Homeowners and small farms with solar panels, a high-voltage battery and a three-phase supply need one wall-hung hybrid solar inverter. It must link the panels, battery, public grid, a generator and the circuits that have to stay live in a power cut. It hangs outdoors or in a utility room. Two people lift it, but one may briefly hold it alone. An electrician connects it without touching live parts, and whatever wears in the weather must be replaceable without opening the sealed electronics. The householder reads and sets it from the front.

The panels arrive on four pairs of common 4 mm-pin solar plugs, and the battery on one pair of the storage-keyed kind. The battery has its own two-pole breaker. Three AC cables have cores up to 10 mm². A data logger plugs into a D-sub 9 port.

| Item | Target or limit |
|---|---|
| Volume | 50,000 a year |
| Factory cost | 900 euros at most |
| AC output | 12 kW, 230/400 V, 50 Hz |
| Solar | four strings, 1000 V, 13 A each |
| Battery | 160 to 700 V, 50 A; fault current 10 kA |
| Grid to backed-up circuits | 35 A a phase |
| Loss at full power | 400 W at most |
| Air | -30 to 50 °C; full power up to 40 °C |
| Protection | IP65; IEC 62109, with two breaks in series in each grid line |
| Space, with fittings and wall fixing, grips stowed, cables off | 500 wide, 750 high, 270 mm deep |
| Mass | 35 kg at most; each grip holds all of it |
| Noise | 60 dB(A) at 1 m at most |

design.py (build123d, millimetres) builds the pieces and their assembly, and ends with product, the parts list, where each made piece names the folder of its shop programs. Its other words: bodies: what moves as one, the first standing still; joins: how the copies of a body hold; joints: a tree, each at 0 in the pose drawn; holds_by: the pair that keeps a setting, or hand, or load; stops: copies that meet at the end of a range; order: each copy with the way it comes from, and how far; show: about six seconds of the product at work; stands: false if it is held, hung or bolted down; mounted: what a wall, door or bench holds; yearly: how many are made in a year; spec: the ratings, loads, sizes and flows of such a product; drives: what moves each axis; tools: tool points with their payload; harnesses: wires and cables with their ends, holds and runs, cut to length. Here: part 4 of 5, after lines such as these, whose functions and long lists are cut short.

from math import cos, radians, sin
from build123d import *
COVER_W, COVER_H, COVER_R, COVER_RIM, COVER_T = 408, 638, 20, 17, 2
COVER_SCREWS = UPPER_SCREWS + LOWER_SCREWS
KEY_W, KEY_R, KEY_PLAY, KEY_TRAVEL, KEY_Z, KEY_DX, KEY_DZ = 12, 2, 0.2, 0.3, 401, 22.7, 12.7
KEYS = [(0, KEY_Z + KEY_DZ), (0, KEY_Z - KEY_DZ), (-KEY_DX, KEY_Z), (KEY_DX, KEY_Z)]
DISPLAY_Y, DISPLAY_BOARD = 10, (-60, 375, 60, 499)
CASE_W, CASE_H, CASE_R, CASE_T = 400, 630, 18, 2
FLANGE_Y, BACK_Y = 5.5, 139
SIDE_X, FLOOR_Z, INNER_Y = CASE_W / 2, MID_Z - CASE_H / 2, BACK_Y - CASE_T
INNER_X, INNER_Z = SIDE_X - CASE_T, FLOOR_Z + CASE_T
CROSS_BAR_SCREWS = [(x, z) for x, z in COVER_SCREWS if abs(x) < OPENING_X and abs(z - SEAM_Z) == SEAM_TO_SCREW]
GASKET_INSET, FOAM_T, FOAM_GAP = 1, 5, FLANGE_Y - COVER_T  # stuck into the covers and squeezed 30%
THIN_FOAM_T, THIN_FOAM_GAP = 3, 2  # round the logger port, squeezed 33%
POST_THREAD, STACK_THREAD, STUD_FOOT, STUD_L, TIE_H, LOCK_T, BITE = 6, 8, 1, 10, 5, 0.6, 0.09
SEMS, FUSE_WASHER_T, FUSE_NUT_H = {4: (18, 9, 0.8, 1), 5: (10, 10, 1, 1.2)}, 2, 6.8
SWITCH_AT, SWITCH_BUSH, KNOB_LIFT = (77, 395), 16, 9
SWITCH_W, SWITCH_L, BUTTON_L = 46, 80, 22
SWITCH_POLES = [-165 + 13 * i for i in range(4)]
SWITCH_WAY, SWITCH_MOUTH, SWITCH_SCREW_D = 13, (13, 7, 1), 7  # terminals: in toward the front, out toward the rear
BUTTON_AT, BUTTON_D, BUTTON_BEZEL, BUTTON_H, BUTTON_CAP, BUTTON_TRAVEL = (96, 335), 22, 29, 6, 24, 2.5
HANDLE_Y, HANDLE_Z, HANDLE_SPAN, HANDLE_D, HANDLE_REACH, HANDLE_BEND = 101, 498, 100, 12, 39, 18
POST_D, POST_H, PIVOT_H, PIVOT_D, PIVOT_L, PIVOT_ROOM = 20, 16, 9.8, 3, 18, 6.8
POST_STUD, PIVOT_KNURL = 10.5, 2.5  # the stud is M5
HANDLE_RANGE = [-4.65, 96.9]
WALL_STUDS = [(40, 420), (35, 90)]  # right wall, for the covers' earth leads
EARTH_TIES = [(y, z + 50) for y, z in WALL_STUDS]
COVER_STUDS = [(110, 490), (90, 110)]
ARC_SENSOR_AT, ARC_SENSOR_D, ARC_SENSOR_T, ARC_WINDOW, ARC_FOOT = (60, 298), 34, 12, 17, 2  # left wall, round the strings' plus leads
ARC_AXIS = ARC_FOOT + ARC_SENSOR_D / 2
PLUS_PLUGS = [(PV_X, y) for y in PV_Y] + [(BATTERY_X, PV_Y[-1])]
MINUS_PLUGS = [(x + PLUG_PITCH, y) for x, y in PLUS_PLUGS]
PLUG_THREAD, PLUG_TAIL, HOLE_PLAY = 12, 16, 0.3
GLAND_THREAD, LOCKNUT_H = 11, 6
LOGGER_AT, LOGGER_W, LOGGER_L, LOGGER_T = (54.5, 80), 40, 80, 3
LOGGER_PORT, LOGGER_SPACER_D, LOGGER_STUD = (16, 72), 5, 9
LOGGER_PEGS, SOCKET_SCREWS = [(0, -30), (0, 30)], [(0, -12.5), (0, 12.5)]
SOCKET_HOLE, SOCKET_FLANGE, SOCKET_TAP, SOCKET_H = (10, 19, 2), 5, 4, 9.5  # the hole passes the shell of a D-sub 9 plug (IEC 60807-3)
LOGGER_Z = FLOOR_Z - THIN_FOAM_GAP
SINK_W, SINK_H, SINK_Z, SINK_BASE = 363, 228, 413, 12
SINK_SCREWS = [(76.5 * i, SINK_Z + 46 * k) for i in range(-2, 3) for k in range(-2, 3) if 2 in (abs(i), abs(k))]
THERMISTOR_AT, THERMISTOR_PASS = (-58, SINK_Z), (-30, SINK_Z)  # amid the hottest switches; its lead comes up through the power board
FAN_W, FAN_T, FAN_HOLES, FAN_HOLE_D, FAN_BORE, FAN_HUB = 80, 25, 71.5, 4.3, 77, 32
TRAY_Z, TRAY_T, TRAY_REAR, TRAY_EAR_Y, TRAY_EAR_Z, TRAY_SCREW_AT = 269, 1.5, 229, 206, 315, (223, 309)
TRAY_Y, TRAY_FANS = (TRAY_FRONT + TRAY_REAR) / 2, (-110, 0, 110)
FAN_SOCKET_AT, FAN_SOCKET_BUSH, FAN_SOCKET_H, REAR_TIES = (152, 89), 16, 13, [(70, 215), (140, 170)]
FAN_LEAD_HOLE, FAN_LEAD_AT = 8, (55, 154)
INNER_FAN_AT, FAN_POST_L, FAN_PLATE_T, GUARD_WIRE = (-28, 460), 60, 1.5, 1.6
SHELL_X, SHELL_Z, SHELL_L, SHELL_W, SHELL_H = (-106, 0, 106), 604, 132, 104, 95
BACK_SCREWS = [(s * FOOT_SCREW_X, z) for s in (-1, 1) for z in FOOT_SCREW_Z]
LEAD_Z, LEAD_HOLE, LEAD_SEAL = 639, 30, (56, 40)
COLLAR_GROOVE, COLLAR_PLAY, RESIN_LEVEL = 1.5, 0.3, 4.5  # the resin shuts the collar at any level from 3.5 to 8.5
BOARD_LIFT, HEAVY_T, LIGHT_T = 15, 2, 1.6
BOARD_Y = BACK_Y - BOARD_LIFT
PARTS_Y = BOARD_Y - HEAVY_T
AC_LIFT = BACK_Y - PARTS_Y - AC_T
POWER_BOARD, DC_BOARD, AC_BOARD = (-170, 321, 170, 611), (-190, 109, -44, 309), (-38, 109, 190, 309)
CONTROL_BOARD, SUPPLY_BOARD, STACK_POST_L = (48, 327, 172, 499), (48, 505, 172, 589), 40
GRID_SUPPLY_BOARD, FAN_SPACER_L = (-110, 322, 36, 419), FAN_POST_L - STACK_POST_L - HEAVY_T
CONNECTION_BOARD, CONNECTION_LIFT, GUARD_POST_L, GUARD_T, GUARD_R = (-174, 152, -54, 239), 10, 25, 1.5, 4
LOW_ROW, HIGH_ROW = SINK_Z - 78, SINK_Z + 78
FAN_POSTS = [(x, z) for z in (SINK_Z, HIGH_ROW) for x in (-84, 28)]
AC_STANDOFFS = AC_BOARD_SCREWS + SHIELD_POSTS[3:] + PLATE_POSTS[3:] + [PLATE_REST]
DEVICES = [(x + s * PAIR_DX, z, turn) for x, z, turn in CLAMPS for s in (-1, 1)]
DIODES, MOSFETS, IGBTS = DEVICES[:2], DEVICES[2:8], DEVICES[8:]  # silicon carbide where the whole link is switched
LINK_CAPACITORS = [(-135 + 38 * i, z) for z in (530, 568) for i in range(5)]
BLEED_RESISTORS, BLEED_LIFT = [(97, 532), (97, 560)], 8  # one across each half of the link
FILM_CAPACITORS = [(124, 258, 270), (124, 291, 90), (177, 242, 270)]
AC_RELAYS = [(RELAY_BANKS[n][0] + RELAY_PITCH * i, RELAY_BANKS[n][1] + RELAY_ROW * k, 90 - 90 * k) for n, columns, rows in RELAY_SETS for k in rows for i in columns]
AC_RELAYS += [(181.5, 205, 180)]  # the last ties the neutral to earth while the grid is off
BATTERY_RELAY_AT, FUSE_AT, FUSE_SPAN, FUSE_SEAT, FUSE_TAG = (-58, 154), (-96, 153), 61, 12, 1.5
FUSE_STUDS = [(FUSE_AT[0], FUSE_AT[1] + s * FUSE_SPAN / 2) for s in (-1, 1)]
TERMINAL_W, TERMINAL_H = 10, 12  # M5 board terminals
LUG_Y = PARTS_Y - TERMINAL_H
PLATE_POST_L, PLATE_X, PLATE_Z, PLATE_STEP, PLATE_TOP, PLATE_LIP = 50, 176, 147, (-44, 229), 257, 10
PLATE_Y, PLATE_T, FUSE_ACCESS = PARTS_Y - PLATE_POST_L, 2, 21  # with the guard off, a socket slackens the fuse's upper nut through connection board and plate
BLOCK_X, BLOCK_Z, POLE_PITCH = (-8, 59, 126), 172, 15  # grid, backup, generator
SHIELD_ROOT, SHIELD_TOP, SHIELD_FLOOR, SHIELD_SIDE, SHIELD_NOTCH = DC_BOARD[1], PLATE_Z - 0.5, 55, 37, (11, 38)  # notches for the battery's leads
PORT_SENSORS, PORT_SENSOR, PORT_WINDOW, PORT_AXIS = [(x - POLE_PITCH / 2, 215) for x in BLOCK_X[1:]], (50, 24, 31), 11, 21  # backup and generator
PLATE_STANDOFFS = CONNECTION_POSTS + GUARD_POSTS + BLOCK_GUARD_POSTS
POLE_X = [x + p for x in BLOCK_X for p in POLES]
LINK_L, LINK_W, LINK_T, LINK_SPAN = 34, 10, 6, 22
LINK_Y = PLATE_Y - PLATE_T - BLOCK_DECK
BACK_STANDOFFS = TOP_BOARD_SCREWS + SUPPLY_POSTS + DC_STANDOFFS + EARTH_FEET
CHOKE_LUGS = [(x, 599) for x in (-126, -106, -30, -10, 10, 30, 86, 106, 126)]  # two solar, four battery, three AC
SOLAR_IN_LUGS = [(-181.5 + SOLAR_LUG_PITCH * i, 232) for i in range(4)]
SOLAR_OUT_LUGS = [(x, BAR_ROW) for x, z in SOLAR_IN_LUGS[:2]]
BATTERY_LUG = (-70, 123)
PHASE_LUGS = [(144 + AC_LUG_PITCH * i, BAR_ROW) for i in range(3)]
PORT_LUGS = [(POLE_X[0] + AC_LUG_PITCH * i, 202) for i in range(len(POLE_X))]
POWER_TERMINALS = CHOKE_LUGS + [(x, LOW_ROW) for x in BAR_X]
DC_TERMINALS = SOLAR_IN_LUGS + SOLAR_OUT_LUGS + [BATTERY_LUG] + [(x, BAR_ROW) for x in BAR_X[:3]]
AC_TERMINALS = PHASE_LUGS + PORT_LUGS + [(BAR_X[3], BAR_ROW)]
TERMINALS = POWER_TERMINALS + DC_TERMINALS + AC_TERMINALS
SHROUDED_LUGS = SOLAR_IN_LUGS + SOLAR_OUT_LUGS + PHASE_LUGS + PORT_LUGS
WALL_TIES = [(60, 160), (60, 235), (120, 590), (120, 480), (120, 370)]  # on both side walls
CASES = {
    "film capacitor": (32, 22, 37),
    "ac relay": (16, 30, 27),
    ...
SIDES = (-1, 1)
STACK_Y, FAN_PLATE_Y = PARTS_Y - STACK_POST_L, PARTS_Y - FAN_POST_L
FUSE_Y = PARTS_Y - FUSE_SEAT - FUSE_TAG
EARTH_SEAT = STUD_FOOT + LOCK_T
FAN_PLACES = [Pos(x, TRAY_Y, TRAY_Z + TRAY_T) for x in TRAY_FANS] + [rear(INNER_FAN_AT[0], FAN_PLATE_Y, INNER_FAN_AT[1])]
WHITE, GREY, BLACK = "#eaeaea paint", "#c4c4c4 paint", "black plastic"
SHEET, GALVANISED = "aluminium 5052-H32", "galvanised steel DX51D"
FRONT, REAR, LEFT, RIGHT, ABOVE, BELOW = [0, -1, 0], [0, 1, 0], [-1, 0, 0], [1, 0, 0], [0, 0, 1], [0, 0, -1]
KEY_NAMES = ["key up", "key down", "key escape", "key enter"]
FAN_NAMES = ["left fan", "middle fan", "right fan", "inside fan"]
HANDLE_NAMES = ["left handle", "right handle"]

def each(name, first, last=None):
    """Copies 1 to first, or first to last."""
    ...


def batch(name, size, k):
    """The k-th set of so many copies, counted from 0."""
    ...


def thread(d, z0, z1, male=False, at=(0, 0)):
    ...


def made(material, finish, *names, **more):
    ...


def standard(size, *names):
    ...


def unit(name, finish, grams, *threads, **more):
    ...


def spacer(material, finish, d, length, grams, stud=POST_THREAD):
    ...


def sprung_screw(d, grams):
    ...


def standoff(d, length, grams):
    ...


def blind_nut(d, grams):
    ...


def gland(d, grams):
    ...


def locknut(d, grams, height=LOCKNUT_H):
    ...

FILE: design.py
def connector(name):
    return unit(name, BLACK, 11, thread(PLUG_THREAD, 0, -PLUG_TAIL, True), material="PA6")


def put(names, way=FRONT, travel=170):
    return {"put": [names] if isinstance(names, str) else names, "from": way, "travel": travel}


def reach_in(names, move):
    """Comes in through the open front, and then makes the reverse of this move onto its place."""
    return {"put": [names] if isinstance(names, str) else names, "path": [move, [0, -170, 0]]}


def group(name, first, *steps):
    return {"group": name, "steps": [{"put": [first]}, *steps]}


def joined(names, to, how):
    return [[name, to, how] for name in names]


def choke_box(k, kind, numbers, resin):
    """Wind the cores, lay the chokes between their pads and spacers, slide the collar over their leads, close the shell, and pot them."""
    chokes = [group(f"{kind} choke {n}", f"{kind} choke core-{n}", {"put": [f"{kind} choke winding-{n}"], "in_place": "wound"}) for n in numbers]
    bottom, top = ([put(f"Shell end plate-{2 * k + i + 1}", way, 20), put(batch("End plate screw", 4, 2 * k + i), way, 20)] for i, way in enumerate((BELOW, ABOVE)))
    box = group(f"choke box {k + 1}", f"Choke shell-{k + 1}", put(batch("Choke pad", 3, k)), *bottom, *chokes, *(put(f"@{kind} choke {n}") for n in numbers),
                put(BOX_SPACERS[k]), put(f"Lead collar-{k + 1}", ABOVE, 80), *top, {"put": [resin], "in_place": "poured"})
    return [box, put(f"@choke box {k + 1}", REAR, 110), put(batch("Shell screw", 4, k))]


def device_pair(k):
    """Two devices in their clamp go into the board from behind, where their legs are in sight."""
    return [group(f"pair {k + 1}", f"Device clamp-{k + 1}", put(SEMICONDUCTORS[2 * k:2 * k + 2], REAR, 20)), put(f"@pair {k + 1}", REAR, 20)]


def filter_choke(k):
    halves = (put(half, way, 20) for half, way in zip(batch("Filter case", 2, k), (FRONT, REAR)))
    choke = group(f"filter {k + 1}", f"Filter core-{k + 1}", *halves, {"put": batch("Filter winding", 4, k), "in_place": "wound"}, put(f"Filter header-{k + 1}", REAR, 45))
    return [choke, put(f"@filter {k + 1}")]

def supply_board(k):
    """Wind the transformer, close its core, and solder it in."""
    name, windings = SUPPLIES[k]
    halves = (put(core, way, 25) for core, way in zip(batch("Flyback core", 2, k), (LEFT, RIGHT)))
    transformer = group(f"transformer {k + 1}", f"Flyback former-{k + 1}", *({"put": [coil], "in_place": "wound"} for coil in windings), *halves)
    return [group(name, f"{name}-1", transformer, put(f"@transformer {k + 1}", FRONT, 40)), put("@" + name)]


def transformer_joins(k):
    (name, windings), former, halves = SUPPLIES[k], f"Flyback former-{k + 1}", batch("Flyback core", 2, k)
    return [*joined([*windings, f"{name}-1"], former, "solder"), *joined(windings[::2], windings[1], "glue"), *joined(halves, former, "glue"), [*halves, "glue"]]


def handle(k, way):
    bail = group(HANDLE_NAMES[k], f"Handle bar-{k + 1}", put(batch("Handle post", 2, k), FRONT, 30), put(f"Handle pin-{2 * k + 1}", BELOW, 25), put(f"Handle pin-{2 * k + 2}", ABOVE, 25))
    inward = [-35 * way[0], 0, 0]
    return [bail, put("@" + HANDLE_NAMES[k], way, 30), reach_in(f"Handle plate-{k + 1}", inward), reach_in(batch("Handle washer", 2, k), inward), reach_in(batch("Handle nut", 2, k), inward)]


CASE_STANDOFFS = each("Back standoff", len(BACK_STANDOFFS)) + each("Short standoff", len(AC_STANDOFFS))
CHOKE_BOXES = [("DC", (1, 2), "DC potting-1"), ("DC", (3, 4), "DC potting-2"), ("AC", (1, 2, 3), "AC potting-1")]
BOX_SPACERS = [each("Choke spacer", *span) for span in ((1, 3), (4, 6), (7, 10))]
DC_SHROUDS, AC_SHROUDS = ([f"Terminal shroud-{k}" for k, place in enumerate(SHROUDED_LUGS, 1) if place in places] for places in (DC_TERMINALS, AC_TERMINALS))
TERMINAL_NAMES = {place: f"Board terminal-{k}" for k, place in enumerate(TERMINALS, 1)}
POWER_PARTS = each("Link capacitor", len(LINK_CAPACITORS)) + each("Bleed resistor", len(BLEED_RESISTORS)) + [TERMINAL_NAMES[p] for p in POWER_TERMINALS]
DC_PARTS = ["Battery relay-1", "Current sensor-1"] + each("Fuse stud", 2) + [TERMINAL_NAMES[p] for p in DC_TERMINALS]
AC_PARTS = each("AC relay", len(AC_RELAYS)) + each("Film capacitor", 3) + [TERMINAL_NAMES[p] for p in AC_TERMINALS]
SEMICONDUCTORS = each("Boost diode", len(DIODES)) + each("MOSFET", len(MOSFETS)) + each("IGBT", len(IGBTS))
SUPPLIES = [(name, [f"Flyback primary-{k}", f"{kind} secondary-1", f"Flyback bias winding-{k}"]) for k, name, kind in ((1, "Supply board", "Flyback"), (2, "Grid supply board", "Charging"))]
TIES = each("Tie mount", 2 * len(WALL_TIES) + len(EARTH_TIES + REAR_TIES))
WALL_MOUNTS, EARTH_MOUNTS, REAR_MOUNTS = TIES[:-4], TIES[-4:-2], TIES[-2:]
ISOLATOR = "rotary DC isolator switch, 4 poles, 1000 V 32 A, IP66"
BUTTON = "latching push button switch 22 mm, 12 V 2 A, IP67"
KEY = "sealed dome key switch 12 x 12, IP67"
FAN = "fan 80 x 25 with brushless motor, 12 V 4 W, 4500 rpm, ball bearings, tachometer, IP68"

# Supplies and what they feed:
#   Solar, 2 x 1000 V 26 A: connectors, "Solar strings", isolator, "Switched solar", DC board's filter, "Solar choke feed", boost chokes, power board; minus by the first bar.
#   Battery, 160 to 700 V 50 A: connectors, "Battery plus" and "Battery minus", fuse, relay and filter on the DC board, second and third bar, battery chokes, power board.
#   AC, 3 x 230/400 V 17.4 A: power board, AC chokes, "AC choke output", AC board's relays and filters, "Grid", "Backup", "Generator", terminal blocks; neutral by the fourth bar.
#   Link, 850 V 0.1 A: a fuse, "Link lead" and "Link return" to the supply board, whose 12 V 5 A reach the control board by "Supply lead". Each source can start it with all relays open:
#   the sun through the boost diodes; the battery by "Battery start lead"; the grid by "Grid start lead" and the generator by "Generator start lead",
#   both through the grid supply board, "Charging lead" and "Charging return", which fill the link to 650 V.
#   12 V from the control board: four fans of 0.33 A by "Fan cable", "Fan tray leads" and "Inside fan leads"; gate drivers by "Gate ribbon"; relay coils by "DC signals" and "AC signals";
#   screen, keys and lamps by "Display ribbon"; the connection board by "Bus signals", and its logger socket by "Logger lead".
#   Inputs of the control board: sink temperature by "Thermistor lead"; power button by "Button lead" and, with the current sensor, "DC signals"; tachometers by the fans' third wires;
#   arcs in the strings by "Arc sensor lead" and "Bus signals"; the currents of the backup and generator ports by "Port sensor leads".
HEAVY_WIRE, LIGHT_WIRE = "6 mm2 silicone 1000 V", "AWG20 silicone 1000 V"
PHASES = (("L1", "brown"), ("L2", "black"), ("L3", "grey"), ("N", "blue"))
SOLAR_BUNDLE = 14.5
SPLICES = [(TIE_H + SOLAR_BUNDLE / 2 - INNER_X, WALL_TIES[0][0], WALL_TIES[0][1] + 25 * k) for k in (-2, -1, 1, 2)]  # staggered in the bundle; each joins two strings, so that a terminal of the isolator takes one lead
LEAD_CIRCLE, SWITCH_BOTTOM = 7, SWITCH_AT[1] - SWITCH_W / 2 + SWITCH_MOUTH[2]
ARC_X, RELAY_TOP, CAPACITOR_TOP = STUD_FOOT + ARC_AXIS - INNER_X, PARTS_Y - CASES["ac relay"][2], PARTS_Y - CASES["film capacitor"][2]


def lug(place, out=ABOVE):
    return {"on": TERMINAL_NAMES[place], "by": "ring M5", "at": [place[0], LUG_Y, place[1]], "out": out, "row": FRONT}


def pigtail(copy, place):
    return {"on": copy, "by": "lead", "at": [*place, FLOOR_Z + PLUG_TAIL], "out": ABOVE}


def pole(k, way):
    return {"on": "Isolator body-1", "by": "ferrule", "at": [SWITCH_POLES[k], SWITCH_AT[0] + way * SWITCH_WAY, SWITCH_BOTTOM], "out": BELOW}


def choke_lead(box, angle):
    x, z = SHELL_X[box] + LEAD_CIRCLE * cos(radians(angle)), LEAD_Z + LEAD_CIRCLE * sin(radians(angle))
    return {"on": CHOKE_BOXES[box][2], "by": "lead", "at": [x, BACK_Y + RESIN_LEVEL, z], "out": FRONT}


def tie(k, bundle):
    s = -1 if k < len(WALL_TIES) else 1
    return {"tie": WALL_MOUNTS[k], "at": [s * (INNER_X - TIE_H - bundle / 2), *WALL_TIES[k % len(WALL_TIES)]], "along": ABOVE}


def single(name, after, a, b, way, wire, amps, net=None, **holds):
    """One wire between two ends; way is its free lengths, and the holds and points by which it is led."""
    return {"name": name, "after": after, "ends": {"a": a, "b": b}, "holds": holds, "runs": [["a", *way, "b"]], "wires": [[net or name.upper().replace(" ", "_"), "a.1", "b.1", wire, amps]]}


def cover_earth(k, name):
    """From the wall to a cover, in a loop that lets the cover come off. A tie takes the cover's pull off the wall's lug."""
    x, z = COVER_STUDS[k]
    wall = {"on": f"Earth stud-{k + 1}", "by": "ring M4", "at": [INNER_X - EARTH_SEAT, *WALL_STUDS[k]], "out": ABOVE, "row": LEFT}
    cover = {"on": f"Earth stud-{k + 3}", "by": "ring M4", "at": [x, COVER_T + EARTH_SEAT, z], "out": ABOVE, "row": REAR}
    hold = {"tie": EARTH_MOUNTS[k], "at": [INNER_X - TIE_H - 2.1, *EARTH_TIES[k]], "along": ABOVE}
    return single(f"{name} earth", "Earth nut-1", wall, cover, [40, "t", 185, [145, 22, z + 70]], "4 mm2 flex green-yellow", 0, "PE", t=hold)


def down_the_wall(name, box, angles, ties, bundle, places, lengths, colours, amps):
    """Choke leads that run along a side wall to the lower boards."""
    n = range(len(angles))
    return {"name": name, "after": "Lug screw-1",
            "ends": {**{f"c{i}": choke_lead(box, angles[i]) for i in n}, **{f"b{i}": lug(places[i]) for i in n}},
            "holds": {f"t{i}": tie(k, bundle) for i, k in enumerate(ties)},
            "runs": [*([f"c{i}", lengths[i][0], "t0"] for i in n), ["t0", 112, "t1", 112, "t2"], *(["t2", lengths[i][1], f"b{i}"] for i in n)],
            "wires": [[f"{name.upper().replace(' ', '_')}_{i + 1}", f"c{i}.1", f"b{i}.1", f"{HEAVY_WIRE} {colours[i]}", amps] for i in n]}


# The boards' sockets: kind, place, the way from pin 1 onward, and the way out
# The link and the battery have single tabs for sleeved receptacles, 14 or more apart: wide for plus and narrow for minus
SOCKETS = {
    "Control": {"J1": ("IDC 40", (164, 425), ABOVE, FRONT), "J2": ("JST XH 11", (78, 334), RIGHT, FRONT), "J3": ("JST PHD 2x10", (111, 347), RIGHT, FRONT),
                "J4": ("JST XH 16", (55, 368), ABOVE, FRONT), "J5": ("JST XH 2", (55, SINK_Z), ABOVE, FRONT), "J6": ("JST XH 3", (64, 440), ABOVE, FRONT),
                "J7": ("JST XH 9", (150, 365), ABOVE, FRONT), "J8": ("IDC 10", (100, 462), ABOVE, FRONT), "J9": ("JST VH 2", (155, 489), RIGHT, FRONT),
                "J10": ("JST XH 8", (120, 332), RIGHT, FRONT)},
    "Power": {"J1": ("IDC 40", (162, 425), ABOVE, FRONT), "J2": ("spade 6.3", (42, 535), ABOVE, FRONT), "J3": ("spade 6.3", (42, 513), ABOVE, FRONT),
              "J4": ("spade 6.3", (42, LOW_ROW), ABOVE, FRONT), "J5": ("spade 4.8", (42, 557), ABOVE, FRONT), "J6": ("spade 4.8", (41, 406), ABOVE, FRONT)},
    "Supply": {"J1": ("JST VH 2", (155, 517), RIGHT, FRONT), "J2": ("spade 6.3", (53, 526), ABOVE, FRONT), "J3": ("spade 4.8", (53, 548), ABOVE, FRONT)},
    "Grid supply": {"J1": ("JST VH 3", (-45, 334), ABOVE, FRONT), "J2": ("spade 6.3", (30.5, 383), ABOVE, FRONT), "J3": ("spade 4.8", (30.5, 361), ABOVE, FRONT),
                    "J4": ("JST VH 3", (-61, 334), ABOVE, FRONT)},
    "DC": {"J1": ("JST XH 11", (-139, 299.5), LEFT, ABOVE), "J2": ("JST XH 2", (-160, 299.5), LEFT, ABOVE), "J3": ("spade 6.3", (-72, 268), ABOVE, FRONT)},
    "AC": {"J1": ("JST PHD 2x10", (83, 300.5), LEFT, ABOVE), "J2": ("JST VH 3", (25.5, 238.5), RIGHT, FRONT), "J3": ("JST VH 3", (157.5, 252), LEFT, FRONT)},
    "Connection": {"J1": ("JST XH 16", (-92, 229.5), LEFT, ABOVE), "J2": ("JST XH 4", (-60, 203), ABOVE, FRONT), "J3": ("JST XH 2", (-155, 229.5), LEFT, ABOVE)},
    "Display": {"J1": ("IDC 10", (50, 462), ABOVE, REAR)},
}
CHANNEL_Z = (DC_BOARD[3] + POWER_BOARD[1]) / 2
DC_NETS = ["+12V", "GND", "BAT_RELAY", "PRECHARGE", "V_PV1", "V_PV2", "V_BAT", "I_BAT", "V_ISO", "ISO_TEST", "BUTTON"]
AC_NETS = ["+12V", "GND", "GRID_RELAY_A", "GRID_RELAY_B", "BACKUP_RELAY", "GEN_RELAY", "BOND_RELAY", "INVERTER_RELAY", "GEN_RELAY_PERMIT", "LEAK_TEST", "I_LEAK",
           *(f"V_{port}{k}" for port in ("L", "GEN", "GRID") for k in (1, 2, 3))]
STAGES = ["PV1", "PV2", "BAT1", "BAT2", "L1", "L2", "L3"]
GATES = [f"G_{stage}{switch}" for stage in STAGES for switch in {"P": [""], "B": "HL", "L": "HLAB"}[stage[0]]] + ["G_MIDH", "G_MIDL"]
GATE_NETS = ["+12V_DRIVE"] * 3 + ["GND"] * 2 + GATES + ["GND"] + [f"I_{stage}" for stage in STAGES + ["MID"]] + ["V_LINK_P", "V_LINK_N", "FAULT", "ENABLE"] + ["GND"] * 2
BUS_NETS = ["+12V", "GND", "BMS_TX", "BMS_RX", "PARALLEL_TX", "PARALLEL_RX", "METER_TX", "METER_RX", "METER_DE", "LOGGER_TX", "LOGGER_RX", "GEN_START", "I_CT1", "I_CT2", "I_CT3", "I_ARC"]
LOGGER_NETS, LOGGER_PINS = ["LOGGER_+12V", "GND", "RS232_TX", "RS232_RX"], (9, 5, 2, 3)  # on the D-sub 9 as TIA-574 has them, and the logger's supply
PORT_NETS = [net for port in ("BACKUP", "GEN") for net in (f"I_{port}1", f"I_{port}2", f"I_{port}3", "CT_REF")]
DISPLAY_NETS = ["+12V", "+12V", "GND", "GND", "DISPLAY_TX", "DISPLAY_RX", "GND", "DISPLAY_RESET", "GND", "GND"]


def socket(board, ref, **more):
    return {"board": f"{board} board-1", "ref": ref, **more}


def taped(copy, at, along):
    return {"by": "tape", "on": copy, "at": list(at), "along": along}


def tab(board, ref, **more):
    return socket(board, ref, by=SOCKETS[board][ref][0], **more)


def jumper(k):
    """From the AC board to a terminal block; the phases of the backup and generator ports pass their sensors."""
    port, (phase, colour), x = k // 4, PHASES[k % 4], POLE_X[k]
    link = {"on": f"Terminal link-{k + 1}", "by": "ring M5", "at": [x, LINK_Y - LINK_T, BLOCK_Z + LINK_SPAN / 2], "out": ABOVE, "row": FRONT, "after": "Terminal screw-1"}
    window = [[x, PLATE_Y - PLATE_T - PORT_AXIS, PORT_SENSORS[0][1] + s * PORT_SENSOR[1] / 2] for s in (1, -1)]
    return single(f"{('Grid', 'Backup', 'Generator')[port]} {phase}", "Lug screw-1", lug(PORT_LUGS[k]), link, [110, *window], f"10 mm2 silicone 1000 V {colour}", 40)


def signals(name, after, a, b, way, nets, amps, pins=None, **holds):
    """Pin to pin, unless the first end has pins of its own; the first two wires carry the current."""
    wire = lambda k: ["AWG24 red", amps] if k == 1 else ["AWG24 black", amps] if k == 2 else ["AWG26 white", 0.01]
    return {"name": name, "after": after, "ends": {"a": a, "b": b}, "holds": holds, "runs": [{"via": ["a", *way, "b"], "cover": "grey sleeve"} if holds else ["a", *way, "b"]],
            "wires": [[net, f"a.{pins[k - 1] if pins else k}", f"b.{k}", *wire(k)] for k, net in enumerate(nets, 1)]}


def start_lead(source, neutral, start, end, way, **holds):
    """A fused phase and the neutral of one port, to the grid supply board."""
    net = f"{source.upper()}_START"
    return {"name": f"{source} start lead", "after": "Stack screw-1", "ends": {"a": socket("AC", start, keyed="label"), "b": socket("Grid supply", end, keyed="label")}, "holds": holds, "runs": [["a", *way, "b"]],
            "cables": [{"kind": "2x0.5 cable", "d": 5, "from": "a", "to": "b", "cores": [[f"{net}_L", "1", "1", "brown", 0.3], [f"{neutral}>{net}_N", "3", "3", "blue", 0.3]]}]}


def on_relay(number, rise, bundle, along):
    x, z, turn = AC_RELAYS[number - 1]
    return taped(f"AC relay-{number}", (x, RELAY_TOP - bundle / 2, z + rise), along)


def ribbon(name, after, a, b, way, ways):
    return {"name": name, "after": after, "ends": {"a": a, "b": b}, "runs": [["a", *way, "b"]], "cables": [{"kind": f"ribbon {ways}-way", "from": "a", "to": "b", "amps": 0.3}]}


FAN_WIRES = (("+12V", "red", 0.33), ("RETURN", "black", 0.33), ("TACH", "yellow", 0.01))
TRAY_WIRES = [(f"FAN{k + 1}_{net}", k, i + 1, colour, amps) for k in range(3) for i, (net, colour, amps) in enumerate(FAN_WIRES)]
HARNESSES = [
    {"name": "Fan tray leads", "after": "Fan screw-1",
     "ends": {**{f"f{k}": {"on": f"Fan frame-{k + 1}", "by": "lead", "at": [TRAY_FANS[k] + s * FAN_W / 2, FAN_LEAD_AT[1] + 6, TRAY_Z + 22], "out": [s, 0, 0], "row": REAR, "pitch": 1.3} for k, s in enumerate((1, 1, -1))},
              "plug": {"on": "Fan socket-1", "by": "M12 12", "at": [FAN_SOCKET_AT[0], BACK_Y + FAN_SOCKET_H, FAN_SOCKET_AT[1]], "out": REAR, "fitted_in_place": True, "after": "@fan tray"}},
     "holds": {"g": {"by": "Tray grommet-1", "at": [*FAN_LEAD_AT, TRAY_Z + TRAY_T / 2], "along": BELOW}, "y": {"at": [*FAN_LEAD_AT, TRAY_Z + 11], "along": BELOW},
               "h": taped("Fan frame-2", (0, TRAY_Y - FAN_W / 2 - 1.5, TRAY_Z + 17), RIGHT),
               **{f"t{k}": {"tie": REAR_MOUNTS[k], "at": [x, BACK_Y + TIE_H + 2.5, z], "along": BELOW, "after": "@fan tray"} for k, (x, z) in enumerate(REAR_TIES)}},
     "runs": [["f2", 22, "y"], ["f1", 22, "y"], ["f0", 80, "h", 64, "y"], ["y", 11, "g"], {"via": ["g", 60, "t0", 95, "t1", 120, "plug"], "cover": "sleeve"}],
     "wires": [[net, f"f{k}.{pin}", f"plug.{3 * k + pin}", f"AWG26 {colour}", amps] for net, k, pin, colour, amps in TRAY_WIRES]},
    {"name": "Fan cable", "after": "Stack screw-1",
     "ends": {"socket": {"on": "Fan socket-1", "by": "lead", "at": [FAN_SOCKET_AT[0], BACK_Y - GLAND_THREAD, FAN_SOCKET_AT[1]], "out": FRONT, "pitch": 1}, "ctl": socket("Control", "J7", fitted_in_place=True)},
     "holds": {"t0": tie(5, 6), "t1": tie(6, 6)},
     "runs": [["socket", 150, [170, 65, 92], "t0", 77, "t1", 160, "ctl"]],
     "cables": [{"kind": "9x0.14 cable", "d": 6, "from": "ctl", "to": "socket", "cores": [[net, str(3 * k + pin), str(3 * k + pin), colour, amps] for net, k, pin, colour, amps in TRAY_WIRES]}]},
    {"name": "Inside fan leads", "after": "@inside fan",
     "ends": {"fan": {"on": "Fan frame-4", "by": "lead", "at": [INNER_FAN_AT[0] + FAN_W / 2, FAN_PLATE_Y + 10, SOCKETS["Control"]["J6"][1][1]], "out": RIGHT, "row": ABOVE, "pitch": 1.3}, "ctl": socket("Control", "J6")},
     "runs": [["fan", 70, "ctl"]],
     "wires": [[f"FAN4_{net}", f"fan.{i}", f"ctl.{i}", f"AWG26 {colour}", amps] for i, (net, colour, amps) in enumerate(FAN_WIRES, 1)]},
    ribbon("Gate ribbon", "Lug screw-1", socket("Power", "J1", exit=RIGHT), socket("Control", "J1", exit=RIGHT, after="Stack screw-1"), [58], 40),
    ribbon("Display ribbon", "Earth nut-1", socket("Control", "J8", exit=RIGHT), socket("Display", "J1", exit=RIGHT), [135], 10),
    signals("DC signals", "Board screw-1", socket("DC", "J1"), socket("Control", "J2", after="Stack screw-1"), [45, "t0", 72, "t1", 72, "t2", 100], DC_NETS, 0.4,
            **{f"t{k}": taped("Case tub-1", (x, INNER_Y - 2.5, CHANNEL_Z - 2), RIGHT) for k, x in enumerate((-105, -35, 35))}),
    signals("AC signals", "Board screw-1", socket("AC", "J1"), socket("Control", "J3", after="Stack screw-1"), [122, [95, 66, CHANNEL_Z]], AC_NETS, 1.5),
    signals("Bus signals", "Guard post-1", socket("Connection", "J1"), socket("Control", "J4"), [100, "t0", 56, "t1", 120], BUS_NETS, 0.5,
            **{f"t{k}": on_relay(number, -10, 5.6, RIGHT) for k, number in enumerate((1, 4))}),
    {"name": "Port sensor leads", "after": "Guard post-1",
     "ends": {**{f"s{k}": {"on": f"Port sensor-{k + 1}", "by": "lead", "at": [x + POLE_PITCH / 2, PLATE_Y - PLATE_T - 4, z + PORT_SENSOR[1] / 2], "out": ABOVE, "row": RIGHT, "pitch": 1.3} for k, (x, z) in enumerate(PORT_SENSORS)},
              "ctl": socket("Control", "J10")},
     "holds": {"t": taped("Film capacitor-2", (FILM_CAPACITORS[1][0] - 4, CAPACITOR_TOP - 2.3, FILM_CAPACITORS[1][1]), ABOVE)},
     "runs": [{"via": ["s0", 100, "t"], "cover": "twisted"}, {"via": ["s1", 75, "t"], "cover": "twisted"}, ["t", 55, "ctl"]],
     "wires": [[net, f"s{k // 4}.{k % 4 + 1}", f"ctl.{k + 1}", "AWG26 white", 0.03] for k, net in enumerate(PORT_NETS)]},
    signals("Logger lead", "Guard post-1", {"on": "Logger socket-1", "by": "solder", "at": [*LOGGER_AT, LOGGER_Z + SOCKET_H], "out": ABOVE, "row": REAR, "pitch": 2.77}, socket("Connection", "J2"),
            [110, [LOGGER_AT[0], PLATE_Y, SHIELD_ROOT], "t0", 67, "t1", 112, [-44, PLATE_Y - 14, PLATE_Z - 5]], LOGGER_NETS, 0.2, LOGGER_PINS,
            **{f"t{k}": taped("Terminal plate-1", (x, PLATE_Y + 4, PLATE_Z - 1.7), LEFT) for k, x in enumerate((35, -30))}),
    signals("Button lead", "Button nut-1", {"on": "Button body-1", "by": "lead", "at": [BUTTON_L - SIDE_X, *BUTTON_AT], "out": RIGHT, "row": REAR, "pitch": 3}, socket("DC", "J2"), [70], ["BUTTON", "GND"], 0.01),
    signals("Thermistor lead", "Thermistor screw-1", {"on": "Thermistor-1", "by": "lead", "at": [THERMISTOR_AT[0] + 16, BACK_Y - 2, SINK_Z], "out": RIGHT, "row": ABOVE, "pitch": 1.6},
            socket("Control", "J5", after="Stack screw-1"), [24, "g", 74, "t", 90], ["T_SINK", "GND"], 0.01,
            t=taped("Deck post-4", (FAN_POSTS[1][0], PARTS_Y - 26, SINK_Z + 5.3), RIGHT) | {"after": "Deck post-4"},
            g={"by": "glue", "on": "Power board-1", "at": [THERMISTOR_PASS[0] + 3, BOARD_Y - HEAVY_T / 2, SINK_Z], "along": FRONT, "after": "Board screw-1"}),
    {"name": "Arc sensor lead", "after": "Guard post-1",
     "ends": {"a": {"on": "Arc sensor-1", "by": "lead", "at": [ARC_X + ARC_SENSOR_D / 2, *ARC_SENSOR_AT], "out": RIGHT, "row": ABOVE, "pitch": 1.3}, "b": socket("Connection", "J3")},
     "runs": [{"via": ["a", 70, "b"], "cover": "twisted"}], "wires": [["ARC", "a.1", "b.1", "AWG26 white", 0.01], ["VREF", "a.2", "b.2", "AWG26 black", 0.01]]},
    {"name": "Supply lead", "after": "Stack screw-1", "ends": {"a": socket("Supply", "J1"), "b": socket("Control", "J9")}, "runs": [["a", 48, "b"]],
     "wires": [["+12V", "a.1", "b.1", "AWG18 red", 5], ["GND", "a.2", "b.2", "AWG18 black", 5]]},
    *(single(name, "Lug screw-1", tab("Power", start), tab(board, end, after="Stack screw-1"), [length], f"{LIGHT_WIRE} {'black' if net == 'DC-' else 'red'}", 0.2, net)
      for name, net, start, board, end, length in (("Link lead", "SUPPLY+", "J2", "Supply", "J2", 65), ("Link return", "DC-", "J5", "Supply", "J3", 65),
                                                   ("Charging lead", "CHARGE", "J4", "Grid supply", "J2", 85), ("Charging return", "DC-", "J6", "Grid supply", "J3", 80))),
    start_lead("Grid", "GRID_SWITCHED_N", "J2", "J1", [80, "t", 135], t=on_relay(6, 8, 5, LEFT)),
    start_lead("Generator", "GEN_N", "J3", "J4", [63, "t0", 79, "t1", 55, "t2", 150], t1=on_relay(17, -5, 5, LEFT), t2=on_relay(6, -5, 5, LEFT),
               t0=taped("Film capacitor-1", (FILM_CAPACITORS[0][0] - 5, CAPACITOR_TOP - 2.5, FILM_CAPACITORS[0][1] - 4), LEFT)),
    single("Battery start lead", "Lug screw-1", tab("DC", "J3"), tab("Power", "J3"), [95, "t0", 85, "t1", 125, "t2", 45], f"{LIGHT_WIRE} orange", 0.2, "BAT_START",
           **{f"t{k}": {"by": "glue", "on": "Power board-1", "at": [x, PARTS_Y - 1.2, z], "along": ABOVE} for k, (x, z) in enumerate(((-40, LOW_ROW), (-20, SINK_Z), (38, 482)))}),
    {"name": "Solar strings", "after": "Lug screw-1",
     "ends": {**{f"p{i}": pigtail(f"Solar plus connector-{i + 1}", PLUS_PLUGS[i]) for i in range(4)},
              **{f"m{i}": pigtail(f"Solar minus connector-{i + 1}", MINUS_PLUGS[i]) for i in range(4)},
              **{f"j{k}": {"by": "splice", "at": list(at), "along": ABOVE} for k, at in enumerate(SPLICES)},
              **{f"s{k}": pole(k, -1) for k in range(4)}},
     "holds": {"arc": {"by": "Arc sensor-1", "at": [ARC_X, *ARC_SENSOR_AT], "along": ABOVE}, "t0": tie(0, SOLAR_BUNDLE), "t1": tie(1, SOLAR_BUNDLE)},
     "runs": [*([f"{end}{i}", length, "j0"] for end, lengths in (("p", (75, 72, 85, 105)), ("m", (105, 102, 112, 128))) for i, length in enumerate(lengths)),
              ["j0", 25, "j1", 25, "t0", 25, "j2", 25, "j3", 25, "t1", 66, "arc"], ["arc", 80, "s0"], ["arc", 92, "s2"], ["t1", 155, [-150, 52, 298], "s1"], ["t1", 160, [-140, 56, 298], "s3"]],
     "wires": [*([f"PV{i // 2 + 1}{sign}", f"{end}{i}.1", f"j{i // 2 * 2 + k}.1", f"4 mm2 1000 V {colour}", 13]
                 for i in range(4) for k, (sign, end, colour) in enumerate((("+", "p", "red"), ("-", "m", "black")))),
               *([f"PV{k // 2 + 1}{'+-'[k % 2]}", f"j{k}.1", f"s{k}.1", f"{HEAVY_WIRE} {('red', 'black')[k % 2]}", 26] for k in range(4))]},
    *(single(f"Switched solar {k + 1}", "Isolator body-1", pole(k, 1), lug(SOLAR_IN_LUGS[k]) | {"after": "Lug screw-1"}, [135], f"{HEAVY_WIRE} {('red', 'black')[k % 2]}", 26) for k in range(4)),
    single("Battery plus", "Lug screw-1", pigtail("Battery plus connector-1", PLUS_PLUGS[4]),
           {"on": "Fuse stud-1", "by": "ring M8", "at": [FUSE_AT[0], FUSE_Y, FUSE_STUDS[0][1]], "out": BELOW, "row": FRONT}, [111], "16 mm2 silicone 1000 V red", 50),
    single("Battery minus", "Lug screw-1", pigtail("Battery minus connector-1", MINUS_PLUGS[4]), lug(BATTERY_LUG, BELOW), [109], "16 mm2 silicone 1000 V black", 50),
    down_the_wall("Solar choke feed", 0, (180, 110), (2, 3, 4), 11, SOLAR_OUT_LUGS, ((115, 110), (125, 120)), ("red", "red"), 26),
    *(single(f"Solar choke {k + 1}", "Lug screw-1", choke_lead(0, angle), lug(CHOKE_LUGS[k]), [(58, 52)[k]], f"{HEAVY_WIRE} black", 26) for k, angle in enumerate((240, 300))),
    *(single(f"Battery choke {k + 1}", "Lug screw-1", choke_lead(1, angle), lug(CHOKE_LUGS[2 + k]), [(68, 53, 53, 68)[k]], f"{HEAVY_WIRE} {('red', 'black')[k // 2]}", 25) for k, angle in enumerate((180, 240, 300, 0))),
    *(single(f"AC choke {k + 1}", "Lug screw-1", choke_lead(2, angle), lug(CHOKE_LUGS[6 + k]), [(64, 52, 61)[k]], f"{HEAVY_WIRE} {PHASES[k][1]}", 19) for k, angle in enumerate((180, 240, 300))),
    down_the_wall("AC choke output", 2, (120, 60, 0), (7, 8, 9), 11.5, PHASE_LUGS, ((130, 135), (120, 120), (115, 102)), [colour for name, colour in PHASES], 19),
    *(jumper(k) for k in range(len(POLE_X))),
    cover_earth(0, "Upper cover"),
    cover_earth(1, "Wiring cover"),
]

product = {
    "name": "Three-phase hybrid solar inverter 12 kW",
    "yearly": 50000,
    "pieces": {
        **made(SHEET, GREY, "Case tub", "Cross bar", "Fan tray", "Logger plate"),
        **made(SHEET, WHITE, "Upper cover", "Wiring cover"),
        **made(SHEET, "#a8a8a8 paint", "Left rail", "Right rail"),
        **made(SHEET, "aluminium", "Shell end plate"),
        **made("structural steel S355", GREY, "Wall bracket"),
        **made(GALVANISED, "zinc steel", "Fan plate", "Terminal plate"),
        **made("aluminium 6063-T6", "aluminium", "Heat sink", "Choke shell"),
        **made("stainless steel 304", "stainless steel", "Handle bar", "Handle plate"),
        **made("stainless steel 303", "stainless steel", "Handle post", threads=[thread(5, -1.5, -POST_STUD, True)]),
        **made("foam", "black rubber", "Upper gasket", "Lower gasket", "Lead seal", "Screen gasket", "Logger gasket"),  # soft closed-cell EPDM
        **made("foam", "grey rubber", "Sink gasket"),  # soft closed-cell silicone
        **made("rubber EPDM", "black rubber", "Rail buffer"),
        **made("silicone", "grey rubber", "Choke pad"),
        **made("PET", "#dcdedd plastic", "Overlay"),
        **made("PET", "clear", "Face film", flexible=True),
        **made("PC", "clear", "Window"),
        **made("PC V0", "clear", "Clear guard", "Terminal guard", "Lower shield", "Fuse shield"),
        **made("PC V0", BLACK, "DC insulator", "AC insulator", "Choke spacer"),
        **made("polyester film", "white plastic", "Leg insulator"),
        **made("ceramic Al2O3", "white plastic", "Ceramic pad"),
        **made("powder core iron", "dark grey plastic", "AC choke core", "DC choke core"),  # alloyed with silicon, the DC cores with aluminium too
        **made("ceramic ferrite MnZn", "#2f6b45 plastic", "Filter core"),
        **made("ceramic ferrite MnZn", "dark grey plastic", "Flyback core"),
        **made("copper winding", "#d9b830 plastic", "Flyback primary", "Flyback bias winding", "Flyback secondary", "Charging secondary"),
        **made("copper winding", "copper", "AC choke winding", "DC choke winding", "Filter winding"),
        **made("cast polyurethane", "dark grey plastic", "AC potting", "DC potting"),
        **made("PPS-GF40", BLACK, "Device clamp"),
        **made("PBT-GF30 V0", BLACK, "Terminal block", "Terminal shroud", "Lead collar", "Filter case"),
        **made("bakelite", BLACK, "Filter header"),
        **made("copper ETP", "tin", "Bus bar"),
        **made("brass C360", "nickel", "Earth bar", "Terminal link"),
        **made("FR4", "#17703a plastic", "Power board", "DC board", "AC board", "Control board", "Supply board", "Grid supply board", "Connection board", "Display board"),
        **standard("ISO10642 M4x12", "Cover screw"),
        **standard("ISO7045 M3x6", "Display screw", "Socket screw", "Connection screw"),
        **standard("ISO7045 M3x8", "End plate screw", "Guard screw"),
        **standard("ISO7045 M3x12", "Logger plate screw"),
        **standard("ISO7045 M4x6", "Thermistor screw"),
        **standard("ISO7045 M4x8", "Sink screw", "Tray screw", "Board screw", "Deck screw", "Plate screw", "Shield screw"),
        **standard("ISO7045 M4x10", "Back screw", "Stack screw", "Lock screw"),
        **standard("ISO7045 M4x12", "Earth bar screw"),
        **standard("ISO7045 M5x8", "Earth screw", "Outside earth screw"),
        **standard("ISO7045 M5x12", "Rail screw"),
        **standard("TAPPING 2.9x9.5", "Block screw"),
        **standard("TAPPING 2.9x13", "Link screw"),
        **standard("TAPPING 4.8x13", "Fan screw", "Inside fan screw"),
        **standard("ISO4032 M4", "Earth nut", "Sensor nut", "Logger nut"),
        **standard("ISO4032 M5", "Handle nut"),  # set in thread-locking adhesive
        **standard("CLINCH M4", "Rail clinch nut"),
        **dict.fromkeys(("Lug screw", "Bar screw", "Terminal screw"), sprung_screw(5, 4)),
        "Clamp screw": sprung_screw(4, 3),  # tightened to 0.5 N m: 300 N on each device
        "Shell screw": unit("sealing screw M4x10 with serrated flange and O-ring, stainless", "stainless steel", 2.2, thread(4, 0, -10, True)),  # it earths the shell by the bare thread
        "Handle pin": unit(f"knurled pin {PIVOT_D} x {PIVOT_L}, stainless", "stainless steel", 1),
        "Logger spacer": unit(f"spacer ring 3.2 x {LOGGER_SPACER_D} x {THIN_FOAM_GAP}, stainless", "stainless steel", 0.2),
        "Fuse nut": unit("nut and washer assembly M8, captive conical washer, stainless", "stainless steel", 8.5, thread(8, FUSE_WASHER_T, FUSE_WASHER_T + FUSE_NUT_H)),
        "Handle washer": unit("bonded sealing washer M5, stainless", "stainless steel", 0.5),
        **dict.fromkeys(("Sealing washer", "Logger washer"), unit("bonded sealing washer M4, stainless", "stainless steel", 0.4)),
        "Floor clinch nut": blind_nut(3, 0.8),
        "Earth clinch nut": blind_nut(5, 1.5),
        "Cover nut": unit("blind self-clinching nut M4 with spacer collar, stainless", "stainless steel", 2.5, thread(4, FOAM_GAP, FOAM_GAP - 12)),
        "Back standoff": standoff(4, BOARD_LIFT, 3.8),
        "Short standoff": standoff(4, AC_LIFT, 3.5),
        "Display standoff": standoff(3, DISPLAY_Y, 1.4),
        "Plate standoff": standoff(3, CONNECTION_LIFT, 1.4),
        "Sink post": spacer("brass", "nickel", 4, BOARD_LIFT, 5),
        "Fan post": spacer("brass", "nickel", 4, FAN_POST_L, 21),
        "Fan spacer": spacer("brass", "nickel", 4, FAN_SPACER_L, 6),
        "Plate post": spacer("brass", "nickel", 4, PLATE_POST_L, 18),
        **dict.fromkeys(("Deck post", "Shield post"), spacer("brass", "nickel", 4, STACK_POST_L, 14)),
        "Stack post": spacer("PA6", "white plastic", 4, STACK_POST_L, 2, STACK_THREAD),
        "Guard post": spacer("PA6", "white plastic", 3, GUARD_POST_L, 0.8),
        **dict.fromkeys(("Earth stud", "Sensor stud"), unit(f"flanged weld stud M4x{STUD_L}, aluminium", "aluminium", 0.5, thread(4, STUD_FOOT, STUD_L, True), material=SHEET)),
        "Tray stud": unit(f"plain flanged weld pin 4 x {STUD_L}, aluminium", "aluminium", 0.5, material=SHEET),
        **dict.fromkeys(("Small lock washer", "Sink lock washer", "Tray lock washer"), unit("toothed lock washer M4, stainless", "stainless steel", 0.2)),
        "Large lock washer": unit("toothed lock washer M5, stainless", "stainless steel", 0.3),
        "Wall anchor": unit("concrete screw anchor 8 x 50, flanged hexagon head, stainless", "stainless steel", 30),
        "Logger screw": unit(f"flanged shoulder screw M4x{LOGGER_STUD}, stainless, black", "blackened steel", 2.7, thread(4, 0, -LOGGER_STUD, True)),
        "Grommet": unit("open grommet for a hole of 30", "black rubber", 3, material="rubber EPDM"),
        "Tray grommet": unit("open grommet for a hole of 8", "black rubber", 0.4, material="rubber EPDM"),
        "Tie mount": unit("adhesive cable tie mount 19 x 19", "white plastic", 1, material="PA6"),
        "Large gland": gland(32, 52),
        "Middle gland": gland(25, 28),
        "Small gland": gland(20, 17),
        "Large locknut": locknut(32, 4),
        "Middle locknut": locknut(25, 2.5),
        "Small locknut": locknut(20, 2),
        "Panel nut": locknut(PLUG_THREAD, 1),
        "Isolator nut": locknut(SWITCH_BUSH, 1, 4),
        "Fan socket nut": locknut(FAN_SOCKET_BUSH, 1, 4),
        "Button nut": locknut(BUTTON_D, 1, 3),
        "Vent": unit("membrane vent M12x1.5 IP68", BLACK, 3, thread(PLUG_THREAD, 0, -GLAND_THREAD, True), material="PA6"),
        "Solar plus connector": connector("PV male panel connector M12, 1000 V 39 A, IP68"),
        "Solar minus connector": connector("PV female panel connector M12, 1000 V 39 A, IP68"),
        "Battery plus connector": connector("PV male panel connector M12, keyed for storage, 1000 V 70 A, IP68"),
        "Battery minus connector": connector("PV female panel connector M12, keyed for storage, 1000 V 70 A, IP68"),
        "Logger socket": unit("D-sub 9 panel socket, IP67, with blind inserts M3", BLACK, 9, *(thread(3, 0, SOCKET_TAP, at=at) for at in SOCKET_SCREWS)),

        "Fan socket": unit("M12 panel socket, 12 contacts 1.5 A, bush M16x1.5, IP67, with cable", "nickel", 18, thread(FAN_SOCKET_BUSH, 0, -GLAND_THREAD, True)),
        "Isolator body": unit(ISOLATOR, BLACK, 190, thread(SWITCH_BUSH, 0, CASE_T + KNOB_LIFT - 0.3, True)),
        "Isolator knob": unit(ISOLATOR, BLACK, 14),
        "Button body": unit(BUTTON, BLACK, 24, thread(BUTTON_D, 0, -BUTTON_L, True)),
        "Button cap": unit(BUTTON, "#7f9cc8 plastic", 3),
        "Key base": unit(KEY, BLACK, 2),
        "Key cap": unit(KEY, "#c3dcec plastic", 0.6),
        "Light pipe": unit("press-in light pipe 4 mm, sealed", "clear", 0.2, material="PC"),
        "Screen": unit("colour display module 3.5 in, capacitive touch, 3.3 V 0.5 W", "white plastic", 45),
        "Fan frame": unit(FAN, BLACK, 70),
        "Fan rotor": unit(FAN, BLACK, 30),
        "Fan guard": unit("wire finger guard 80", "chrome", 16),
        "IGBT": unit("IGBT with diode, TO-247, 1200 V 75 A", BLACK, 6),
        "MOSFET": unit("SiC MOSFET, TO-247, 1200 V 20 mOhm, for a gate at 0 and 15 V", BLACK, 6),
        "Boost diode": unit("SiC diode, TO-247, 1200 V 40 A", BLACK, 6),
        "Thermistor": unit("NTC thermistor 10k in a ring lug M4", "tin", 2),
        "Link capacitor": unit("snap-in electrolytic capacitor 470 uF 550 V 105 C, 35 x 55", BLACK, 74),
        "Bleed resistor": unit("metal film resistor 100 kOhm 3 W 750 V", "grey plastic", 1),
        "Film capacitor": unit("film capacitor 8 uF 350 V AC", "grey plastic", 30),
        "AC relay": unit("solar board relay, 1 make contact on doubled pins, 277 V 50 A at 85 C, coil 12 V class F", BLACK, 24),
        "Battery relay": unit("board relay with arc magnets, 800 V DC 70 A, coil 12 V", BLACK, 80),
        "Current sensor": unit("Hall current sensor 100 A, window 14 x 4", "#1f62b8 plastic", 20),
        "Arc sensor": unit(f"arc fault current transformer, 10 to 100 kHz, 60 A DC, window {ARC_WINDOW}", BLACK, 28),
        "Port sensor": unit(f"three-phase current transformer 3 x 60 A, 2000:1, windows {PORT_WINDOW}, with leads", BLACK, 55, material="PBT-GF30 V0"),
        "Flyback former": unit("coil former ETD 34, horizontal, 10 of 14 tinned pins", BLACK, 9),
        "Battery fuse": unit("bolted strip fuse 61 with a slotted tag, 63 A 750 V DC, 20 kA", "white plastic", 50),
        "Fuse stud": unit("solder-in stud terminal M8, tinned brass", "tin", 32, thread(8, FUSE_SEAT, FUSE_SEAT + 14, True), material="brass"),
        "Board terminal": unit("solder-in screw terminal M5, 70 A, tinned brass", "tin", 8, thread(5, TERMINAL_H, 2), material="brass"),
    },
    "bodies": {
        "case": ["Case tub-1"],
        "isolator": ["Isolator knob-1"],
        "power button": ["Button cap-1"],
        **{name: [f"Handle bar-{k}"] for k, name in enumerate(HANDLE_NAMES, 1)},
        **{name: [f"Key cap-{k}"] for k, name in enumerate(KEY_NAMES, 1)},
        **{name: [f"Fan rotor-{k}"] for k, name in enumerate(FAN_NAMES, 1)},
    },
    "joins": [
        # The tub's four corners and the cross bar's ends, 0.9 m in all, are TIG welded with the flanges clamped to a flat plate, ground flush and leak tested; the studs are welded by capacitor discharge
        *joined(["Cross bar-1", *each("Earth stud", 2), *each("Sensor stud", 2), *each("Tray stud", 2)], "Case tub-1", "weld"),
        ["Earth stud-3", "Upper cover-1", "weld"],
        ["Earth stud-4", "Wiring cover-1", "weld"],
        *([f"Cover nut-{k}", "Cross bar-1" if place in CROSS_BAR_SCREWS else "Case tub-1", "press"] for k, place in enumerate(COVER_SCREWS, 1)),
        *joined(CASE_STANDOFFS + each("Floor clinch nut", 4) + ["Earth clinch nut-1"], "Case tub-1", "press"),
        *joined(each("Rail clinch nut", 4), "Left rail-1", "press"),
        *joined(each("Rail clinch nut", 5, 8), "Right rail-1", "press"),
        *joined(each("Plate standoff", len(PLATE_STANDOFFS)), "Terminal plate-1", "press"),
        *joined(each("Display standoff", 4) + each("Light pipe", 4), "Upper cover-1", "press"),
        *([f"Handle pin-{k}", f"Handle post-{k}", "press"] for k in range(1, 5)),
        *joined(["Upper gasket-1", "Screen gasket-1"], "Upper cover-1", "glue"),
        ["Logger gasket-1", "Logger plate-1", "glue"],
        ["Lower gasket-1", "Wiring cover-1", "glue"],
        *joined(["Upper cover-1", "Face film-1"], "Overlay-1", "glue"),
        ["Window-1", "Screen-1", "glue"],
        *joined(DC_SHROUDS, "DC board-1", "glue"),
        *joined(AC_SHROUDS, "AC board-1", "glue"),
        *joined(WALL_MOUNTS + EARTH_MOUNTS + each("Handle plate", 2), "Case tub-1", "glue"),
        *joined(REAR_MOUNTS + each("Lead seal", 3) + ["DC insulator-1", "AC insulator-1"], "Case tub-1", "glue"),
        *joined(each("Ceramic pad", len(DEVICES)), "Leg insulator-1", "glue"),
        ["Rail buffer-1", "Left rail-1", "glue"],
        ["Rail buffer-2", "Right rail-1", "glue"],
        *(join for k, (kind, numbers, resin) in enumerate(CHOKE_BOXES, 1)
          for join in joined([f"Choke shell-{k}", f"Lead collar-{k}", *BOX_SPACERS[k - 1]] + [f"{kind} choke winding-{n}" for n in numbers], resin, "glue")),
        *(join for k in range(3) for join in joined(batch("Choke pad", 3, k), f"Choke shell-{k + 1}", "glue")),
        # Windings lie tight on their cores, and resin, varnish or tape holds the turns
        *([f"{kind} choke winding-{n}", f"{kind} choke core-{n}", "glue"] for kind, numbers, resin in CHOKE_BOXES for n in numbers),
        *(join for k in range(4) for part in (f"case-{2 * k + 1}", f"header-{k + 1}") for join in joined(batch("Filter winding", 4, k), f"Filter {part}", "glue")),
        *(join for k in range(4) for join in joined([f"Filter core-{k + 1}", f"Filter case-{2 * k + 1}"], f"Filter case-{2 * k + 2}", "glue")),
        *joined(POWER_PARTS + SEMICONDUCTORS, "Power board-1", "solder"),
        *joined(DC_PARTS + each("Filter winding", 8), "DC board-1", "solder"),
        *joined(AC_PARTS + each("Filter winding", 9, 16), "AC board-1", "solder"),
        *joined(each("Key base", 4) + ["Screen-1"], "Display board-1", "solder"),
        *transformer_joins(0),
        *transformer_joins(1),
    ],
    "joints": [
        {"name": "isolator", "type": "hinge", "on": "case", "moves": "isolator", "at": [-SIDE_X, *SWITCH_AT], "axis": RIGHT, "range": [0, 90], "holds_by": ["Isolator body-1", "Isolator knob-1"]},
        {"name": "power button", "type": "slide", "on": "case", "moves": "power button", "at": [-SIDE_X, *BUTTON_AT], "axis": RIGHT, "range": [0, BUTTON_TRAVEL], "holds_by": ["Button body-1", "Button cap-1"]},
        *({"name": name, "type": "hinge", "on": "case", "moves": name, "at": [s * (SIDE_X + PIVOT_H), HANDLE_Y, HANDLE_Z], "axis": [0, 0, -s], "range": HANDLE_RANGE, "holds_by": "hand"}
          for s, name in zip(SIDES, HANDLE_NAMES)),
        *({"name": name, "type": "slide", "on": "case", "moves": name, "at": [x, COVER_T, z], "axis": REAR, "range": [0, KEY_TRAVEL]} for name, (x, z) in zip(KEY_NAMES, KEYS)),
        *({"name": name, "type": "hinge", "on": "case", "moves": name, "at": list(place.position), "axis": axis} for name, place, axis in zip(FAN_NAMES, FAN_PLACES, (BELOW, BELOW, BELOW, FRONT))),
    ],
    "stops": [{"joint": name, "at": end, "between": [f"Handle bar-{k}", f"Handle post-{2 * k}"]} for k, name in enumerate(HANDLE_NAMES, 1) for end in HANDLE_RANGE],
    "drives": [{"joint": name, "by": [f"Fan frame-{k}", f"Fan rotor-{k}"], "rated": 0.005, "peak": 0.01, "speed": 27000, "brake": False} for k, name in enumerate(FAN_NAMES, 1)],
    "harnesses": HARNESSES,
    "tools": [],  # it carries no work
    "order": [
        # The case is welded, takes its studs, nuts and standoffs, and is coated, with threads and earthing faces masked
        {"put": ["Case tub-1"]},
        put("Cross bar-1", FRONT, 30),
        reach_in(each("Earth stud", 2), [-35, 0, 0]),
        {"put": each("Sensor stud", 2), "path": [[35, 0, 0], [0, 0, 30], [0, -170, 0]]},
        reach_in(each("Floor clinch nut", 4), [0, 0, 30]),
        reach_in("Earth clinch nut-1", [-35, 0, 0]),
        put(CASE_STANDOFFS + each("Tray stud", 2), REAR, 30),
        put(each("Cover nut", len(COVER_SCREWS)), FRONT, 30),
        put(each("Grommet", 3) + each("Lead seal", 3), REAR, 20),
        # Sink, chokes and rails
        group("sink", "Heat sink-1", put("Sink gasket-1", FRONT, 20)),
        put("@sink", REAR, 40),
        put(each("Sink lock washer", len(SINK_SCREWS))),
        put(each("Sink screw", len(SINK_SCREWS))),
        *(step for k, box in enumerate(CHOKE_BOXES) for step in choke_box(k, *box)),
        group("left rail", "Left rail-1", put(each("Rail clinch nut", 2), RIGHT, 30), {"put": each("Rail clinch nut", 3, 4), "path": [[0, 20, 0], [30, 0, 0]]}),
        put("@left rail", LEFT, 60),
        put(each("Rail screw", 3), LEFT, 40),
        group("right rail", "Right rail-1", put(each("Rail clinch nut", 5, 6), LEFT, 30), {"put": each("Rail clinch nut", 7, 8), "path": [[0, 20, 0], [-30, 0, 0]]}),
        put("@right rail", RIGHT, 60),
        put(each("Rail screw", 4, 6), RIGHT, 40),
        put(each("Sealing washer", len(BACK_SCREWS))),
        put(each("Back screw", len(BACK_SCREWS))),
        put(each("Rail buffer", 2), REAR, 40),
        # Fittings in the walls
        put(each("Solar plus connector", 4) + each("Solar minus connector", 4) + ["Battery plus connector-1", "Battery minus connector-1", "Vent-1"], BELOW, 30),
        reach_in(each("Panel nut", 11), [0, 0, 30]),
        put(each("Large gland", 3) + each("Middle gland", 2) + ["Small gland-1"], BELOW, 30),
        reach_in(each("Large locknut", 3) + each("Middle locknut", 2) + ["Small locknut-1"], [0, 0, 25]),
        put("Fan socket-1", REAR, 30),
        put("Fan socket nut-1"),
        group("logger port", "Logger plate-1", put("Logger socket-1", ABOVE, 20), put(each("Socket screw", 2) + each("Logger screw", 2), BELOW, 20),
              put(each("Logger washer", 2) + ["Logger gasket-1"], ABOVE, 20), put(each("Logger nut", 2) + each("Logger spacer", 4), ABOVE, 20)),
        put("@logger port", BELOW, 60),
        put(each("Logger plate screw", 4), BELOW, 60),
        put("Large lock washer-1", RIGHT, 20),
        put("Outside earth screw-1", RIGHT, 20),
        *handle(0, LEFT),
        *handle(1, RIGHT),
        reach_in(batch("Tie mount", len(WALL_TIES), 0), [22, 0, 0]),
        reach_in(batch("Tie mount", len(WALL_TIES), 1) + EARTH_MOUNTS, [-22, 0, 0]),
        put(REAR_MOUNTS, REAR, 20),
        put("Earth bar-1"),
